**Background**

Network installers mount 24-port patch panels and switches in 19-inch racks. The patch cords hang in front of the ports, hide the labels and pull on the plugs. Installers need a one-unit horizontal finger duct cable manager with a cover, to sit between two such panels.

**Goals**

- Hold 48 cords of 6 mm diameter, half leaving at each side. Cords with plugs fitted (11.7 x 8 mm) must also be able to pass to the rear of the rack.
- Let a cord be laid in or lifted out from the front by hand, and keep it in place while the cover is open. No more than two cords from one panel share an opening.
- Hide the cords behind a cover that opens at least 100 degrees on either long edge, stays open by itself and comes off without tools. An edge should release at 10 to 30 N.
- Carry 30 N of cords, including their hanging ends, without sagging more than 1 mm into the unit below.

**Constraints**

- EIA-310 rack: face 482.6 x 43.66 mm; M6 holes in two columns 465.1 mm apart, three a side at 15.875 mm pitch; less than 450 mm wide behind the rails.
- Stay within one unit, 44.45 mm high. Neighbouring faces stand up to 40 mm in front of the rails.
- At most 100 mm in front of the rails with the cover shut, to clear the rack door.
- Mass up to 0.4 kg.
- Indoors, 0 to 60 °C; flammability UL 94 V-0.
- 60,000 a year, at a factory cost below 3.50 dollars.
- The maker is a plastics moulder. Its tools can have side slides but no lifters, and it can't strip undercuts off a core.

## Design

**What the cords ask for**

Forty-eight cords of 6 mm have a section of 48 x 28.3 = 1,357 mm². In the worst case all of them pass the middle of the channel. Loose cords fill about 60% of a channel, so I need about 2,260 mm². Their 30 N acts some 35 mm in front of the rails, so it twists the back as well as bending it. A hand also pulls the cover at up to 30 N.

**Laying out the duct**

1. **Channel depth.** Between two rows of fingers one unit leaves about 36 mm of height. The channel therefore runs about 64 mm forward from the front wall to the backs of the finger tips, which gives about 2,280 mm². The shut cover's face is 83 mm in front of the rails.

2. **Eleven fingers a row.** With the end posts they make twelve openings, two cords each for 24 ports. Twenty-four openings would halve the 34.2 mm pitch. With 5 mm throats the tips would be 12 mm wide, and two 3.2 mm prongs would leave under 6 mm for a cover hook. Eleven fingers leave room for a proper hinge.

3. **Ways out.** Hollow posts, 18.5 mm wide, close the rows at each end. The gap between upper and lower post is about 20 mm high and 58 mm deep behind the cover's tongue, or about 1,170 mm². Twenty-four cords fill 58% of it. Two windows of 76 x 25.5 mm lead to the rear. One central window would cut the back where it bends most, and would take the place of the mould's sprue.

4. **Back beam.** A beam 10.5 mm deep stands behind the front wall, between the rack's posts. Solid, it would be about 160 cm³ and 0.19 kg, nearly half the mass allowed, and slow to cool. I open it with pockets 7.5 mm wide from above and below, and tie its walls with a 2.4 mm web and 1.6 mm cross ribs.

**Letting a cord in and keeping it there**

5. **Spring fingers.** Each blade is 15.4 mm wide and thins from 2.5 mm at the root to 2 mm. Its wings widen to 29.2 mm and leave a 5 mm throat. With edges rounded R0.8, a 6 mm cord passes when one finger bends 4.2 mm out of its row. Over 53 mm the stiffness is 3 x 2,300 x 13.7 / 53³ = 0.63 N/mm, so this takes under 3 N. Strain is 3 x 2.4 x 4.2 / (2 x 53²) = 0.5%. The throats at the end posts are 4.4 mm and need more bending.

**A cover that opens on either edge**

6. **Four bars as hinge and latch.** A film hinge serves only one edge, and a loose lid doesn't stay open. Sliding metal pins with springs would serve both edges, but add bought parts and labour against the cost target. Instead the first and last finger of each row carry a round bar, 4.4 mm in diameter and 28 mm long, on three prongs. The cover's hooks reach 0.85 mm behind each bar. Pull one edge off its two bars and the other two are the hinge.

7. **Tips that dip inward.** Only 2 mm lies between a blade's outer face and the edge of the unit, while a bar and the cover's 1.3 mm flange need 5.7 mm. The bars therefore lie flush with the blades, and the plain tips form channels 6 mm deep into which the flange swings.

8. **Holding it shut and open.** A springy jaw under the prongs keeps each bar in its hooks and rides round the prongs' R6 backs. Near full swing it clicks over small noses that reach 6.5 mm from the axis. Three ribs, 2 mm proud, stop the cover at 116 degrees.

9. **Pulls on the cover.** The plate is 44 mm high, to stay within the unit, and overhangs its flange by only 0.3 mm, too little for a fingertip. An overhang of 2.3 mm would take a plate of 48 mm, 1.8 mm into each neighbouring unit. Instead a ridge 300 mm long and 10 mm high stands on the face near each long edge. At a friction of 0.4, pulling with 18 N takes a pinch of 18 / (2 x 0.4) = 23 N. The ridges also stiffen the plate, but end short of the jaws, where it has to give.

10. **Tongues.** A round-nosed tongue at each end of the cover enters 5 mm between the end posts. It lifts the cover as it shuts. Loaded lower lips sink about 0.5 mm onto the flange, and the tongues pass part of that load to the posts.

**Getting the tips out of a mould**

11. **Rows moulded apart.** In one moulding, the dipped tips would trap the core that forms the duct. This maker has no lifters and can't strip the core, so each row is its own moulding, solvent-welded to a 2 mm shelf on the body. Cords on the lower row try to peel it off. With 30 N acting 28 mm from the joint, the stress is 840 / (376 x 4.9² / 6) = 0.6 MPa. A solvent weld in ABS bears about 10 MPa.

12. **One resin.** All four pieces are black ABS V-0. It welds to itself, needs no paint and is springy enough for the fingers. A PC/ABS blend would stand more heat than 60 °C asks for, at a higher price.

**Making**

- Body: injection moulded, with one side die above and one below for pockets, shelves and post hollows. The sprue is cut off in a shallow dish on the back.
- Finger rows: two-plate moulds that open across the blades. The gate's stub hides in a 0.6 mm gap at the front wall.
- Cover: injection moulded, with a slide at each end for the hooks. Two ribs, 7 mm high, stiffen the 2 mm plate. The pulls draw straight out of the front half of the mould.
- Draft is 0.5 degrees on long faces, 1 on short ones and 3 where steel shuts on steel.
- Bought: only solvent cement. Screws and cage nuts belong to the rack.

**Assembly**

1. Trim the sprue and gates.
2. Wet the upper shelf with cement, set the upper row's three pegs in their holes and clamp until fused. Repeat with the lower row. A 0.5 mm gap at each end takes the scatter in length.
3. Centre the cover and press it on until all four bars snap in.
4. In the rack, drive the screws through the ears, lay the cords and shut the cover.

**Check against the brief**

- 48 cords, half to each side: not shown. About 60% fill in the channel and 58% at each end leave next to nothing below the 60% I assume for loose cords. To be tried with 48 cords; if they don't fit, the fingers must get longer, for which 7 mm are left in front.
- Plugs to the rear: met, through 76 x 25.5 mm.
- Two cords an opening: met, with twelve openings a row.
- Laying and keeping cords: to be tested, the 4.4 mm end throats first.
- Opens 100 degrees on either edge: met, 116 at the stop. Staying open and coming off by hand are to be tested; I expect it to rest open at 110 to 114 on the upper bars, and at the stop on the lower ones.
- Release at 10 to 30 N: to be tested; estimate 18 N.
- Sag of 1 mm: missed. With the cover off and all 30 N on the fingers, I estimate that the lower lips drop 4.6 mm, about 2 mm into the next unit, and the stop ribs go further. With the cover shut the lips drop about 1.4 mm, and the ribs are at the limit. Before release the lower blades and the back must both get stiffer, until lips and ribs reach no more than 1 mm into the next unit with the cover off. That costs some channel height and more force to lay in a cord or release the cover. How thick both must be, with creep under a lasting load at 60 °C, and whether 48 cords then still fit and the mass stays within 0.4 kg, has to be worked out; the model doesn't have this stiffening yet.
- Rack face, holes and width behind the rails: met; 443 mm at the widest behind the ears.
- Height of one unit: missed by a hair, even without load. The cover is 44 mm high, but the stop ribs reach 44.46 mm against 44.45, before any moulding scatter. They must get lower, and the stop's angle be worked out anew. Two of these managers can then be shut directly above each other, but their covers then get in each other's way when opened.
- 100 mm in front: met, 83 + 10 = 93 mm at the pulls.
- Neighbouring faces 40 mm out: cleared. The openings run on to 59 mm, and the open cover stays about 63 mm out.
- Mass: estimate 0.35 kg, to be weighed.
- V-0 and 0 to 60 °C: the resin is chosen for both, but its grade must be listed V-0 down to the jaws' 0.9 mm; to be tested on mouldings.
- Cost: not costed, so 3.50 dollars isn't shown. One resin, no bought hinge parts and a snap-on cover serve it; clamping 120,000 welds a year counts against it. The maker must price all this before release.

**Weak spots still open**

- The jaws are short. Giving 0.8 mm at 8.5 mm from a rigid plate would strain them 1.9%. The plate gives too, and I estimate 0.8% at most, but repeated opening must prove it. If they crack, they need a longer spring length.
- The open stop is only as strong as the thin blades. A hard push overbends them or pulls the cover off. The hooks must be shaped to let go first, at a force still to be worked out.
- The posts' R6.5 doesn't keep a cord to a 24 mm bend; the installer must leave slack. Whether that will do is a question for the buyer, not yet answered; if not, the posts need a larger round.

design.py (build123d, millimetres) builds the pieces and their assembly, and ends with product, the parts list, where each made piece names the folder of its shop programs. Its other words: bodies: what moves as one, the first standing still; joins: how the copies of a body hold; joints: a tree, each at 0 in the pose drawn; after: joints that move first; holds_by: the pair that keeps a setting, or hand, or load; stops: copies that meet at the end of a range; followers: pushed along until they touch; order: each copy with the way it comes from, and how far; show: about six seconds of the product at work; stands: false if it is held, hung or bolted down; mounted: what a wall, door or bench holds; limbs: a latch, tab or flap that bends as part of its piece; carries: the load of its use; yearly: how many are made in a year; spec: the ratings, loads, sizes and flows of such a product; aside: pushed off its place meanwhile; tools: tool points with their payload.

FILE: design.py
"""1U finger duct cable manager: a moulded body with two rows of fingers, and a moulded cover that clips on and swings on either edge."""

from math import cos, radians, sin, tan

from build123d import *


# In all pieces x runs along the rack, y = 0 lies on the rails and z = 0 at half height.

# Ears: EIA-310 panel, 1U, slots for M6
PANEL_W, PANEL_H = 482.6, 43.66
HOLE_SPAN, HOLE_PITCH = 465.1, 15.875
HOLE_L, HOLE_W = 11, 7
FRONT_T, EAR_R = 3, 4

# Back beam, which stands between the rack's posts
BEAM_L, BEAM_D, BLEND_R = 440, 10.5, 1.5
POCKET_W, RIB_T = 7.5, 1.6
RIBS_X = (0, 31, 62, 96.5, 122, 147, 192)
WEB_T = 2.4  # middle web and window linings
WINDOW_X, WINDOW_L, WINDOW_H, WINDOW_R, RIM_R = 123, 76, 25.5, 6, 2
DISH_D, DISH_DEPTH, SPRUE_D = 16, 0.6, 8

# Draft in degrees: long faces, short faces, steel on steel
DRAFT, SIDE_DRAFT, SHUT_DRAFT = 0.5, 1, 3
LAND, PLAY, RUN = 0.5, 0.2, 0.05  # least edge; room between pieces; room in the hinges

# Fingers: thin blades, whose wings leave a narrow throat
FINGERS, PITCH, BLADE_W, THROAT = 11, 34.2, 15.4, 5
BLADE_T, ROOT_T, CORD_R = 2, 2.5, 0.8
ROOT_Y, ROOT_R, NECK_Y, WING_Y = -12.5, 5, -59, -63.5
PAD_W, PAD_L, PAD_H, PAD_Y = 12.5, 40, 0.5, -27.5
TOP_Z = PANEL_H / 2 - 1.6
PART_Z = TOP_Z - BLADE_T / 2
WING_W, ROW_L, HINGE_X = PITCH - THROAT, FINGERS * PITCH, PITCH * (FINGERS - 1) / 2

# Plain tips: a channel that dips into the duct and rises to a lip
SHOULDER_Y, HEEL_Y = -64.8, -67.2  # its back, toward the cords
RIDGE_Y, FLOOR_Y, TIP_Y, DIP, DIP_R = -66.5, -68.8, -78, 6, 3.2
TIP_W, LIP_W, LIP_DROP = 27.5, 23, 0.5

# Hinge tips: a round bar on three prongs, and three ribs that stop the open cover
BAR_L, BAR_R, PIVOT_Y = 28, 2.2, -72.5
PRONG_T, PRONG_R, GROOVE_D = 3.2, 6, 5.6
STOP_PITCH, STOP_T, STOP_H, STOP_Y, STOP_RAMP = 6.4, 2.2, 2, -55.5, 5.5
NOSE_AT, NOSE_L, NOSE_R = 202, 3.3, 0.8  # each prong's round runs out at this angle into a nose, which props the cover open
OPEN = 116  # degrees of swing
PIVOT_Z, PRONG_PITCH = TOP_Z - BAR_R, (TIP_W - PRONG_T) / 2

# No core can leave the duct past the tips, so each row is moulded apart and solvent-welded onto a shelf under its root
SHELF_Y, SHELF_T = -9, 2
PEG_Y, PEG_D = -6.5, 2  # three pegs locate a row
ROW_Y = -FRONT_T - 0.6  # a row's rear edge leaves room for the stub of its gate
END_GAP = 0.5  # between a row's end and the post, for the scatter of both mouldings' lengths

# End posts
POST_X, POST_W, POST_H, POST_R, POST_T = 205.75, 18.5, 10.5, 6.5, 2
POST_EDGE, BARB_X, BARB_W = 196, 190, 2.5

# Cover: a plate that stays within one unit, with a flange along each long edge
COVER_L, COVER_H, COVER_T, CORNER_R, EDGE_R = 434, 44, 2, 2, 0.8
FACE_Y, FLANGE_Y, FLANGE_T = -83, -71.8, 1.3
SPINE_Z, SPINE_T, SPINE_H, FOOT_R = 4.5, 1.2, 7, 0.5  # two ribs stiffen the plate
PULL_Z, PULL_L, PULL_T, PULL_H = 18, 300, 2, 10  # a ridge on the face near each long edge, to pull it off its bars; it ends short of the jaws
HOOK_W, BARB, HOOK_L, RAMP = 7.6, 0.9, 3.5, 30  # two hooks reach behind each bar, between its prongs
JAW_W, JAW_T, JAW_L = 30, 1.15, 13.5  # a springy jaw under the prongs keeps the bar in its hooks
TONGUE_IN, TONGUE_ANGLE, TONGUE_R = 5, 20, 5  # a round-nosed tongue between each pair of end posts lifts and carries the shut cover
MID, BACK_Y = TOP_Z + STOP_H, FACE_Y + COVER_T  # the stop ribs reach highest
FLANGE_Z, JAW_Z = TOP_Z + RUN, PIVOT_Z - PRONG_R - RUN


def rise(run, angle=DRAFT):
    return run * tan(radians(angle))


def give_draft(builder, plane, angle):
    """Narrows a prism away from its plane."""
    draft(builder.faces() - builder.faces().filter_by(plane), plane, angle)


def outline(*corners):
    """A polygon; a third number rounds that corner."""
    with BuildSketch() as sketch:
        Polygon(*[corner[:2] for corner in corners], align=None)
        for u, v, radius in (corner for corner in corners if len(corner) == 3):
            fillet(sketch.vertices().sort_by_distance((u, v))[0], radius)
    return sketch.sketch


def both_sides(*widths):
    """The corners of a plan that is symmetric about x = 0, from (width, y) or (width, y, radius)."""
    return [(-w / 2, *rest) for w, *rest in widths] + [(w / 2, *rest) for w, *rest in widths[::-1]]


def from_pivot(angle, out, along=0):
    """(y, z) so far out from the upper pivot, and so far on along the tangent; 0 degrees is to the rear, 90 is up."""
    c, s = cos(radians(angle)), sin(radians(angle))
    return PIVOT_Y + out * c - along * s, PIVOT_Z + out * s + along * c


def inner_face(y, up=0):
    """(y, z) on the inner face of the upper row, which thins toward the front, or so far above it."""
    return y, TOP_Z - ROOT_T + (ROOT_T - BLADE_T) * (y + FRONT_T) / (NECK_Y + FRONT_T) + up


def inner_plane():
    return Plane((0, *inner_face(0)), x_dir=(1, 0, 0), z_dir=(0, inner_face(-1)[1] - inner_face(0)[1], 1))


def blade():
    """One upper finger from its share of the root strip to its wings; both edges are rounded for the cords."""
    plan = outline(*both_sides((2 * PITCH, 0), (2 * PITCH, ROOT_Y), (BLADE_W, ROOT_Y, ROOT_R), (BLADE_W, NECK_Y), (WING_W, WING_Y), (WING_W, TIP_Y)))
    share = outline((ROW_Y, MID), inner_face(ROW_Y, LAND), inner_face(ROW_Y - LAND), (ROW_Y - LAND, 0), (FLOOR_Y, 0), (FLOOR_Y, MID))
    with BuildPart() as part:
        extrude(plan, amount=TOP_Z)
        split(bisect_by=inner_plane())
        fillet(part.edges() - part.edges().filter_by(Axis.Z), CORD_R)
        extrude(Plane.YZ * share, amount=PITCH / 2, both=True, mode=Mode.INTERSECT)
    return part.part


def groove(hinge):
    """The section of the hollow in an upper tip, into which the cover's flange swings."""
    depth, radius, lip_y = (GROOVE_D, LAND, PIVOT_Y + BAR_R) if hinge else (DIP, DIP_R - BLADE_T, TIP_Y + BLADE_T)
    return outline((RIDGE_Y, MID), (RIDGE_Y, TOP_Z), (RIDGE_Y + (FLOOR_Y - RIDGE_Y) * depth / DIP, TOP_Z - depth, radius),
                   (lip_y + rise(depth - BAR_R, SHUT_DRAFT), TOP_Z - depth, radius), (lip_y, PIVOT_Z), (lip_y, MID))


def tip_section(*corners):
    """The section of an upper tip: these corners, from its heel to its front, hang on the blade's shoulder."""
    return outline((FLOOR_Y, PIVOT_Z), (RIDGE_Y, PART_Z), (SHOULDER_Y + CORD_R, PART_Z), inner_face(SHOULDER_Y + CORD_R),
                   (*inner_face(SHOULDER_Y), BLADE_T / 2), *corners)


def plain_finger():
    """An upper finger that ends in a channel; the lip's ramp leads a sagging finger into the cover."""
    bottom, crest = TOP_Z - DIP - BLADE_T, TOP_Z - LIP_DROP
    section = tip_section((HEEL_Y, bottom, DIP_R), (TIP_Y + rise(DIP, SHUT_DRAFT), bottom, DIP_R), (TIP_Y, PIVOT_Z),
                          (TIP_Y + BLADE_T - LAND, crest), (PIVOT_Y, crest))
    with BuildPart() as part:
        with BuildSketch(Plane.XY.offset(TOP_Z)):
            add(outline(*both_sides((TIP_W, NECK_Y), (TIP_W, RIDGE_Y), (LIP_W, TIP_Y - LAND))))
        extrude(amount=-TOP_Z, taper=SIDE_DRAFT)
        extrude(Plane.YZ * section, amount=PITCH / 2, both=True, mode=Mode.INTERSECT)
        add(blade())
        extrude(Plane.YZ * groove(hinge=False), amount=PITCH / 2, both=True, mode=Mode.SUBTRACT)
    return part.part


def hinge_finger():
    """An upper finger that ends in a bar on three prongs, with three ribs behind the groove."""
    prong = tip_section((HEEL_Y, PIVOT_Z - PRONG_R, DIP_R), (*from_pivot(270, PRONG_R, -rise(PRONG_R, (270 - NOSE_AT) / 2)), PRONG_R),
                        (*from_pivot(NOSE_AT, PRONG_R, -NOSE_L), NOSE_R), from_pivot(120, BAR_R - PLAY), (PIVOT_Y, PIVOT_Z))
    rib = outline((RIDGE_Y, TOP_Z + STOP_H), (RIDGE_Y, PART_Z), (STOP_Y + STOP_T, PART_Z), (STOP_Y - STOP_RAMP, TOP_Z + STOP_H))
    with BuildPart() as part:
        with BuildSketch(Plane.XY.offset(TOP_Z)), GridLocations(PRONG_PITCH, 0, 3, 1), Locations((0, PIVOT_Y)):
            Rectangle(PRONG_T, PITCH)
        extrude(amount=-TOP_Z, taper=SIDE_DRAFT)
        extrude(Plane.YZ * prong, amount=PITCH / 2, both=True, mode=Mode.INTERSECT)
        add(blade())
        extrude(Plane.YZ * groove(hinge=True), amount=PITCH / 2, both=True, mode=Mode.SUBTRACT)
        with BuildSketch(Plane.YZ), Locations((PIVOT_Y, PIVOT_Z)):
            Circle(BAR_R)
        extrude(amount=BAR_L / 2, both=True)
        for x in (-STOP_PITCH, 0, STOP_PITCH):
            extrude(Plane.YZ.offset(x) * rib, amount=STOP_T / 2, both=True)
    return part.part


def make_upper_row():
    plain, hinged = plain_finger(), hinge_finger()
    with BuildPart() as row:
        with GridLocations(PITCH, 0, FINGERS - 2, 1):
            add(plain)
        with GridLocations(2 * HINGE_X, 0, 2, 1):
            add(hinged)
        with BuildSketch(Plane.XY.offset(TOP_Z - BLADE_T)), Locations((0, PEG_Y)), GridLocations(HINGE_X, 0, 3, 1):
            Circle(PEG_D / 2)
        extrude(amount=-SHELF_T, taper=SHUT_DRAFT)
    return row.part


def make_lower_row():
    upper = make_upper_row()
    with BuildPart() as row:
        add(upper, rotation=(0, 180, 0))
        # Label pad on the middle finger
        with BuildSketch(Plane.XY.offset(-TOP_Z)), Locations((0, PAD_Y)):
            RectangleRounded(PAD_W, PAD_L, CORD_R)
        extrude(amount=-PAD_H)
    return row.part


def shelf():
    """What carries the upper row: a ledge on the front wall, with holes for the pegs."""
    foot = inner_face(-FRONT_T, -SHELF_T)
    section = outline((-FRONT_T / 2, PANEL_H / 2), (-FRONT_T, PANEL_H / 2), (*inner_face(-FRONT_T - RUN), 2 * LAND), inner_face(SHELF_Y),
                      (*inner_face(SHELF_Y, -SHELF_T), LAND), (*foot, CORD_R), (foot[0], foot[1] - 1.1 * CORD_R), (-FRONT_T / 2, foot[1] - 1.1 * CORD_R))
    with BuildPart() as part:
        extrude(Plane.YZ * section, amount=POST_X - POST_W / 2 + POST_T / 2, both=True)
        with BuildSketch(), Locations((0, PEG_Y)):
            Circle((PEG_D + PLAY) / 2)
            with GridLocations(2 * HINGE_X, 0, 2, 1):
                SlotOverall(PEG_D + 6 * PLAY, PEG_D + PLAY)
        extrude(amount=TOP_Z, mode=Mode.SUBTRACT)
    return part.part


def trough():
    """The hollow of the upper right end post."""
    length, mouth = -RIDGE_Y - FRONT_T - POST_T, Plane.XY.offset(TOP_Z)
    with BuildPart() as room:
        with BuildSketch(mouth), Locations((POST_X, -FRONT_T - length / 2)):
            Trapezoid(POST_W - 2 * POST_T, length, 90 - DRAFT, rotation=180)
        extrude(amount=POST_T - POST_H)
        give_draft(room, mouth.reverse(), SIDE_DRAFT)
        fillet(room.faces().sort_by(Axis.Z)[0].edges().sort_by(SortBy.LENGTH)[-2:], POST_R - POST_T)
        ends = room.faces().sort_by(Axis.Y)
        fillet([e for e in ends[0].edges() + ends[-1].edges() if e.center().Z < TOP_Z - LAND], POST_T / 2)
    return room.part


def end_post():
    """The upper right end post: round toward the cords, blended into the front wall, with a barb and the round root of the last slot."""
    wall, start = Plane.XZ.offset(FRONT_T), ROW_L / 2 + END_GAP
    heel = POST_EDGE + rise(ROOT_Y - RIDGE_Y)
    plan = outline((POST_X, 0), (HINGE_X, 0), (HINGE_X, ROOT_Y), (POST_EDGE, ROOT_Y, ROOT_R), (heel, RIDGE_Y + BARB_W + 1),
                   (BARB_X, RIDGE_Y + BARB_W), (BARB_X + RUN, RIDGE_Y), (POST_X, RIDGE_Y))
    with BuildPart() as post:
        with BuildSketch(wall), Locations((POST_X, TOP_Z)):
            RectangleRounded(POST_W, 2 * POST_H, POST_R)
        extrude(amount=-RIDGE_Y - FRONT_T)
        give_draft(post, wall, DRAFT)
        with BuildSketch(wall), Locations((POST_X, TOP_Z)):
            Rectangle(POST_W + 3 * BLEND_R, 2 * POST_H + 3 * BLEND_R)
        extrude(amount=-FRONT_T / 2)
        fillet([e for f in post.faces() for w in f.inner_wires() for e in w.edges()], BLEND_R)
        split(bisect_by=Plane.XY.offset(TOP_Z), keep=Keep.BOTTOM)
        with BuildPart():
            extrude(plan, amount=TOP_Z)
            split(bisect_by=inner_plane())
            split(bisect_by=Plane.YZ.offset(start))
        add(trough(), mode=Mode.SUBTRACT)
    return post.part


def pockets():
    """The upper pockets of the back beam, which spare a lining round each window; their corners are rounded by half a wall."""
    top, lining, ribs = PANEL_H / 2, WINDOW_H / 2 + WEB_T, sorted({side * x for x in RIBS_X for side in (-1, 1)})
    hump = both_sides((WINDOW_L + 2.5 * WEB_T, WEB_T / 2, RIM_R), (WINDOW_L + 2.5 * WEB_T - 2 * rise(lining, SIDE_DRAFT), lining, WINDOW_R + WEB_T))
    floor = [(middle + x, *rest) for middle in (-WINDOW_X, WINDOW_X) for x, *rest in hump]
    section = outline((-BEAM_L / 2, top), (-BEAM_L / 2, WEB_T / 2), *floor, (BEAM_L / 2, WEB_T / 2), (BEAM_L / 2, top))
    across = outline((0, top), (rise(top), 0), (POCKET_W - rise(top), 0), (POCKET_W, top))
    with BuildPart() as room:
        extrude(Plane.XZ * section, amount=BEAM_D, both=True)
        extrude(Plane.YZ * across, amount=BEAM_L / 2, both=True, mode=Mode.INTERSECT)
        fillet([e for e in room.edges() - room.edges().filter_by(Axis.Y) if e.center().Z < top - LAND and abs(e.center().X) < BEAM_L / 2 - LAND], BLEND_R)
        # Cross ribs and end walls
        with BuildSketch(Plane.XZ):
            for x, thick in ((-BEAM_L / 2, 2 * RIB_T), *((x, RIB_T) for x in ribs), (BEAM_L / 2, 2 * RIB_T)):
                with Locations((x, top / 2)):
                    Trapezoid(thick + 2 * rise(top), top, 90 - DRAFT)
        extrude(amount=BEAM_D, both=True, mode=Mode.SUBTRACT)
        sides = [f for f in room.faces().filter_by(GeomType.PLANE) if abs(f.normal_at().X) > 0.99 and f.bounding_box().max.Z > top - LAND]
        fillet([e for f in sides for e in f.edges() if e.center().Z < top - LAND], RIB_T / 2)
    return room.part


def make_body():
    post, ledge, hollows = end_post(), shelf(), pockets()
    with BuildPart() as body:
        # Front wall with its ears, and the beam behind it
        with BuildSketch() as plan:
            Rectangle(PANEL_W, FRONT_T, align=(Align.CENTER, Align.MAX))
            Trapezoid(BEAM_L + 2 * rise(BEAM_D, SIDE_DRAFT), BEAM_D, 90 - SIDE_DRAFT, align=(Align.CENTER, Align.MIN))
            fillet([v for v in plan.vertices() if abs(v.X) < HOLE_SPAN / 2], BLEND_R)
        extrude(amount=PANEL_H / 2, both=True)
        corners = body.edges().filter_by(Axis.Y).group_by(Axis.X)
        fillet(corners[0] + corners[-1], EAR_R)

        # Windows to the rear, drafted both ways from the parting, with round rims
        for side, depth in ((Plane.XZ, FRONT_T), (Plane.XZ.reverse(), BEAM_D)):
            with BuildPart(mode=Mode.SUBTRACT) as windows:
                with BuildSketch(side), Locations((WINDOW_X, 0)):
                    RectangleRounded(WINDOW_L, WINDOW_H, WINDOW_R)
                extrude(amount=depth)
                give_draft(windows, side, -SIDE_DRAFT)
                mirror(about=Plane.YZ)
        fillet([e for f in body.faces() for w in f.inner_wires() for e in w.edges()], RIM_R)

        # Rack holes
        with BuildSketch(Plane.XZ), GridLocations(HOLE_SPAN, HOLE_PITCH, 2, 3):
            SlotOverall(HOLE_L, HOLE_W)
        extrude(amount=FRONT_T, mode=Mode.SUBTRACT)

        # The dish in which the sprue is cut off
        with BuildSketch(), Locations(((DISH_D + SPRUE_D) / 4, BEAM_D)):
            Trapezoid((DISH_D - SPRUE_D) / 2, DISH_DEPTH, 60, rotation=180, align=(Align.CENTER, Align.MIN))
        revolve(axis=Axis.Y, mode=Mode.SUBTRACT)

        # End posts, shelves and pockets; the lower pockets are like the upper ones
        with Locations(Rot(0, 0, 0), Rot(0, 180, 0)):
            add([post, post.mirror(Plane.YZ), ledge])
            add(hollows, mode=Mode.SUBTRACT)
    return body.part


def hook_face():
    """(y, z) from the root to the tip of the face with which an upper hook lies on its bar, at 45 degrees."""
    root = PIVOT_Y + rise(FLANGE_Z - PIVOT_Z, 45 / 2)
    return (root, FLANGE_Z), (root + BARB, FLANGE_Z - BARB)


def clip():
    """What the cover has for one upper hinge finger: between its prongs two hooks and two seats for the bar, and under them the jaw."""
    root, tip = hook_face()
    end, seat, crown = PIVOT_Y + HOOK_L, PIVOT_Y - BAR_R - RUN, FLANGE_Z + FLANGE_T
    mouth = tip[1] + rise(end - tip[0] - PLAY, RAMP)
    hook = outline((PIVOT_Y - 2 * LAND, FLANGE_Z), root, tip, (tip[0] + PLAY, tip[1]), (end, mouth), (end, mouth + LAND), (FLANGE_Y, crown), (PIVOT_Y - 2 * LAND, crown))
    rest = outline((BACK_Y, PIVOT_Z), (BACK_Y, PIVOT_Z - SPINE_T), (seat, PIVOT_Z - SPINE_T + rise(seat - BACK_Y)), (seat, PIVOT_Z))
    heel, toe = JAW_Z + rise(PIVOT_Y - BACK_Y), BACK_Y + JAW_L
    jaw = outline((BACK_Y, heel), (BACK_Y, heel - JAW_T), (toe, heel - JAW_T + rise(JAW_L)), (toe, heel - LAND), (toe - 2 * LAND, heel - rise(JAW_L - 2 * LAND)))
    with BuildPart() as part:
        for x in (-PRONG_PITCH / 2, PRONG_PITCH / 2):
            extrude([Plane.YZ.offset(x) * section.face() for section in (hook, rest)], amount=HOOK_W / 2, both=True)
        extrude(Plane.YZ * jaw, amount=JAW_W / 2, both=True)
    return part.part


def make_cover():
    clips, lean, crown = clip(), rise(FLANGE_Y - BACK_Y), FLANGE_Z + FLANGE_T
    back = Plane((0, BACK_Y, 0), x_dir=(-1, 0, 0), z_dir=(0, 1, 0))
    flange = outline((BACK_Y, crown + lean), (BACK_Y, FLANGE_Z - lean), (PIVOT_Y - LAND, FLANGE_Z), (FLANGE_Y, crown - LAND), (FLANGE_Y, crown))
    between = TOP_Z - POST_H + rise(-RIDGE_Y - FRONT_T) - PLAY
    tongue = outline((BACK_Y, 0), (BACK_Y, between + rise(RIDGE_Y - BACK_Y)), (RIDGE_Y, between),
                     (RIDGE_Y + TONGUE_IN, between - rise(TONGUE_IN, TONGUE_ANGLE), TONGUE_R), (RIDGE_Y + TONGUE_IN, 0))
    with BuildPart() as cover:
        # Tongues
        with BuildSketch(back), GridLocations(2 * POST_X, 0, 2, 1):
            Rectangle(SPINE_T + RUN, COVER_H)
        extrude(amount=RIDGE_Y + TONGUE_IN - BACK_Y, taper=DRAFT)
        extrude(Plane.YZ * tongue, amount=COVER_L / 2, both=True, mode=Mode.INTERSECT)

        # Upper flange, with a lead-in at its edge, upper rib and clips; the lower half is alike
        extrude(Plane.YZ * flange, amount=COVER_L / 2 - CORNER_R, both=True)
        with BuildSketch(back), Locations((0, SPINE_Z)):
            Rectangle(2 * POST_X, SPINE_T)
        extrude(amount=SPINE_H, taper=DRAFT)
        with GridLocations(2 * HINGE_X, 0, 2, 1):
            add(clips)
        mirror(about=Plane.XY)

        # Plate
        with BuildSketch(back.reverse()):
            RectangleRounded(COVER_L, COVER_H, CORNER_R)
        extrude(amount=COVER_T, taper=SIDE_DRAFT)
        fillet(cover.faces().sort_by(Axis.Y)[0].edges(), EDGE_R)
        draft(cover.faces().filter_by(Axis.X), back, SIDE_DRAFT)
        roots = cover.edges().filter_by(Axis.X).filter_by_position(Axis.Y, BACK_Y - 0.01, BACK_Y + 0.01)
        fillet([e for e in roots.filter_by_position(Axis.Z, -FLANGE_Z, FLANGE_Z) if e.length > 2 * SPINE_T], FOOT_R)

        # Pulls
        with BuildSketch(back.reverse().offset(COVER_T)), GridLocations(0, 2 * PULL_Z, 1, 2):
            RectangleRounded(PULL_L, PULL_T, EDGE_R)
        extrude(amount=PULL_H, taper=SIDE_DRAFT)
        fillet([e for f in cover.faces().sort_by(Axis.Y)[:2] for e in f.edges()], LAND)
    return cover.part


if __name__ == "__main__":
    assembly = Compound(children=[
        Location((0, 0, MID)) * make_body(),  # Body-1
        Location((0, 0, MID)) * make_upper_row(),  # Upper row-1
        Location((0, 0, MID)) * make_lower_row(),  # Lower row-1
        Location((0, 0, MID)) * make_cover(),  # Cover-1
    ])

# Fingers and jaws are leaf springs. As an edge snaps, its fingers bend by UNLATCH degrees and its jaws by GAPE; a finger bends by FLEX to let a cord of 6 in.
UNLATCH, FLEX, AJAR, GAPE = 1, 6, 15, 7.5
ROWS, ENDS = {"upper": 1, "lower": -1}, {"left": -HINGE_X, "right": HINGE_X}


def limb(name, of, x, width, root_y, tip_y, middle, reach, side, most):
    """A leaf spring of the upper (side 1) or lower (-1) half, which bends toward the middle of the duct."""
    y, z = sorted((root_y, tip_y)), side * middle
    return {"name": name, "of": of, "box": [[x - width / 2, y[0], z - reach], [x + width / 2, y[1], z + reach]],
            "at": [x, root_y, MID + z], "axis": [side if tip_y < root_y else -side, 0, 0], "range": [0, most]}


limbs = []

for row, side in ROWS.items():
    limbs.append(limb(f"{row} fingers", f"{row.title()} row-1", 0, ROW_L + 1, ROOT_Y - CORD_R, FACE_Y, PART_Z, DIP + BLADE_T, side, FLEX))
    limbs += [limb(f"{row} {end} jaw", "Cover-1", x, JAW_W + 1, BACK_Y + LAND, RIDGE_Y, JAW_Z - JAW_T / 2, 2, side, GAPE) for end, x in ENDS.items()]
bent, straight = {"upper fingers": UNLATCH}, {"upper fingers": 0}

product = {
    "name": "1U horizontal finger duct cable manager",
    "yearly": 60000,
    "pieces": {
        "Body": {"folder": "body", "material": "ABS V0", "finish": "black plastic"},
        "Upper row": {"folder": "upper_row", "material": "ABS V0", "finish": "black plastic"},
        "Lower row": {"folder": "lower_row", "material": "ABS V0", "finish": "black plastic"},
        "Cover": {"folder": "cover", "material": "ABS V0", "finish": "black plastic"},
    },
    "bodies": {"duct": ["Body-1", "Upper row-1", "Lower row-1"], "cover": ["Cover-1"]},
    "joins": [["Upper row-1", "Body-1", "glue"], ["Lower row-1", "Body-1", "glue"]],  # ABS solvent cement (MEK) on the shelves, clamped until it has fused
    "limbs": limbs,
    # The cover swings on the upper bars just as on the lower ones
    "joints": [{"name": "cover", "type": "hinge", "on": "duct", "moves": "cover", "at": [0, PIVOT_Y, MID - PIVOT_Z], "axis": [1, 0, 0],
                "after": bent, "range": [0, OPEN], "holds_by": "hand"}],
    "followers": [{"joint": f"{row} {end} jaw", "between": [f"{row} {end} jaw", f"{row} fingers"], "toward": -1} for row in ROWS for end in ENDS],
    "stops": [{"joint": "cover", "at": 0, "between": ["Cover-1", "upper fingers"]}, {"joint": "cover", "at": OPEN, "between": ["Cover-1", "lower fingers"]}],
    "order": [{"put": ["Body-1"]},
              {"put": ["Upper row-1"], "from": [0, 0, 1], "travel": 15},
              {"put": ["Lower row-1"], "from": [0, 0, -1], "travel": 15},
              {"put": ["Cover-1"], "from": [0, -1, 0], "travel": 20, "aside": {f"{row} fingers": [0, 0, -side * BARB] for row, side in ROWS.items()}}],
    "show": [{"move": bent, "seconds": 0.3},
             {"move": {"cover": AJAR}, "seconds": 0.4},
             {"move": {"cover": OPEN, **straight}, "seconds": 1.8},
             {"move": {"cover": OPEN}, "seconds": 1},
             {"move": {"cover": AJAR, **bent}, "seconds": 1.8},
             {"move": {"cover": 0}, "seconds": 0.4},
             {"move": straight, "seconds": 0.3}],
    "carries": [{"on": ["Body-1", "Lower row-1"], "newtons": 30}],  # 48 cords with their hanging ends, on the lower end posts and fingers
    "spec": {"size": [PANEL_W, BEAM_D - FACE_Y + PULL_H, 2 * MID], "celsius": [0, 60], "mates": [["Body-1", "rack 19 1U"]],
             "swap": {"pull": [0, -1, 0], "grip": "Body-1", "tools": True}},  # the cover and the cords come out first
    "stands": False,
    "mounted": ["Body-1"],
}
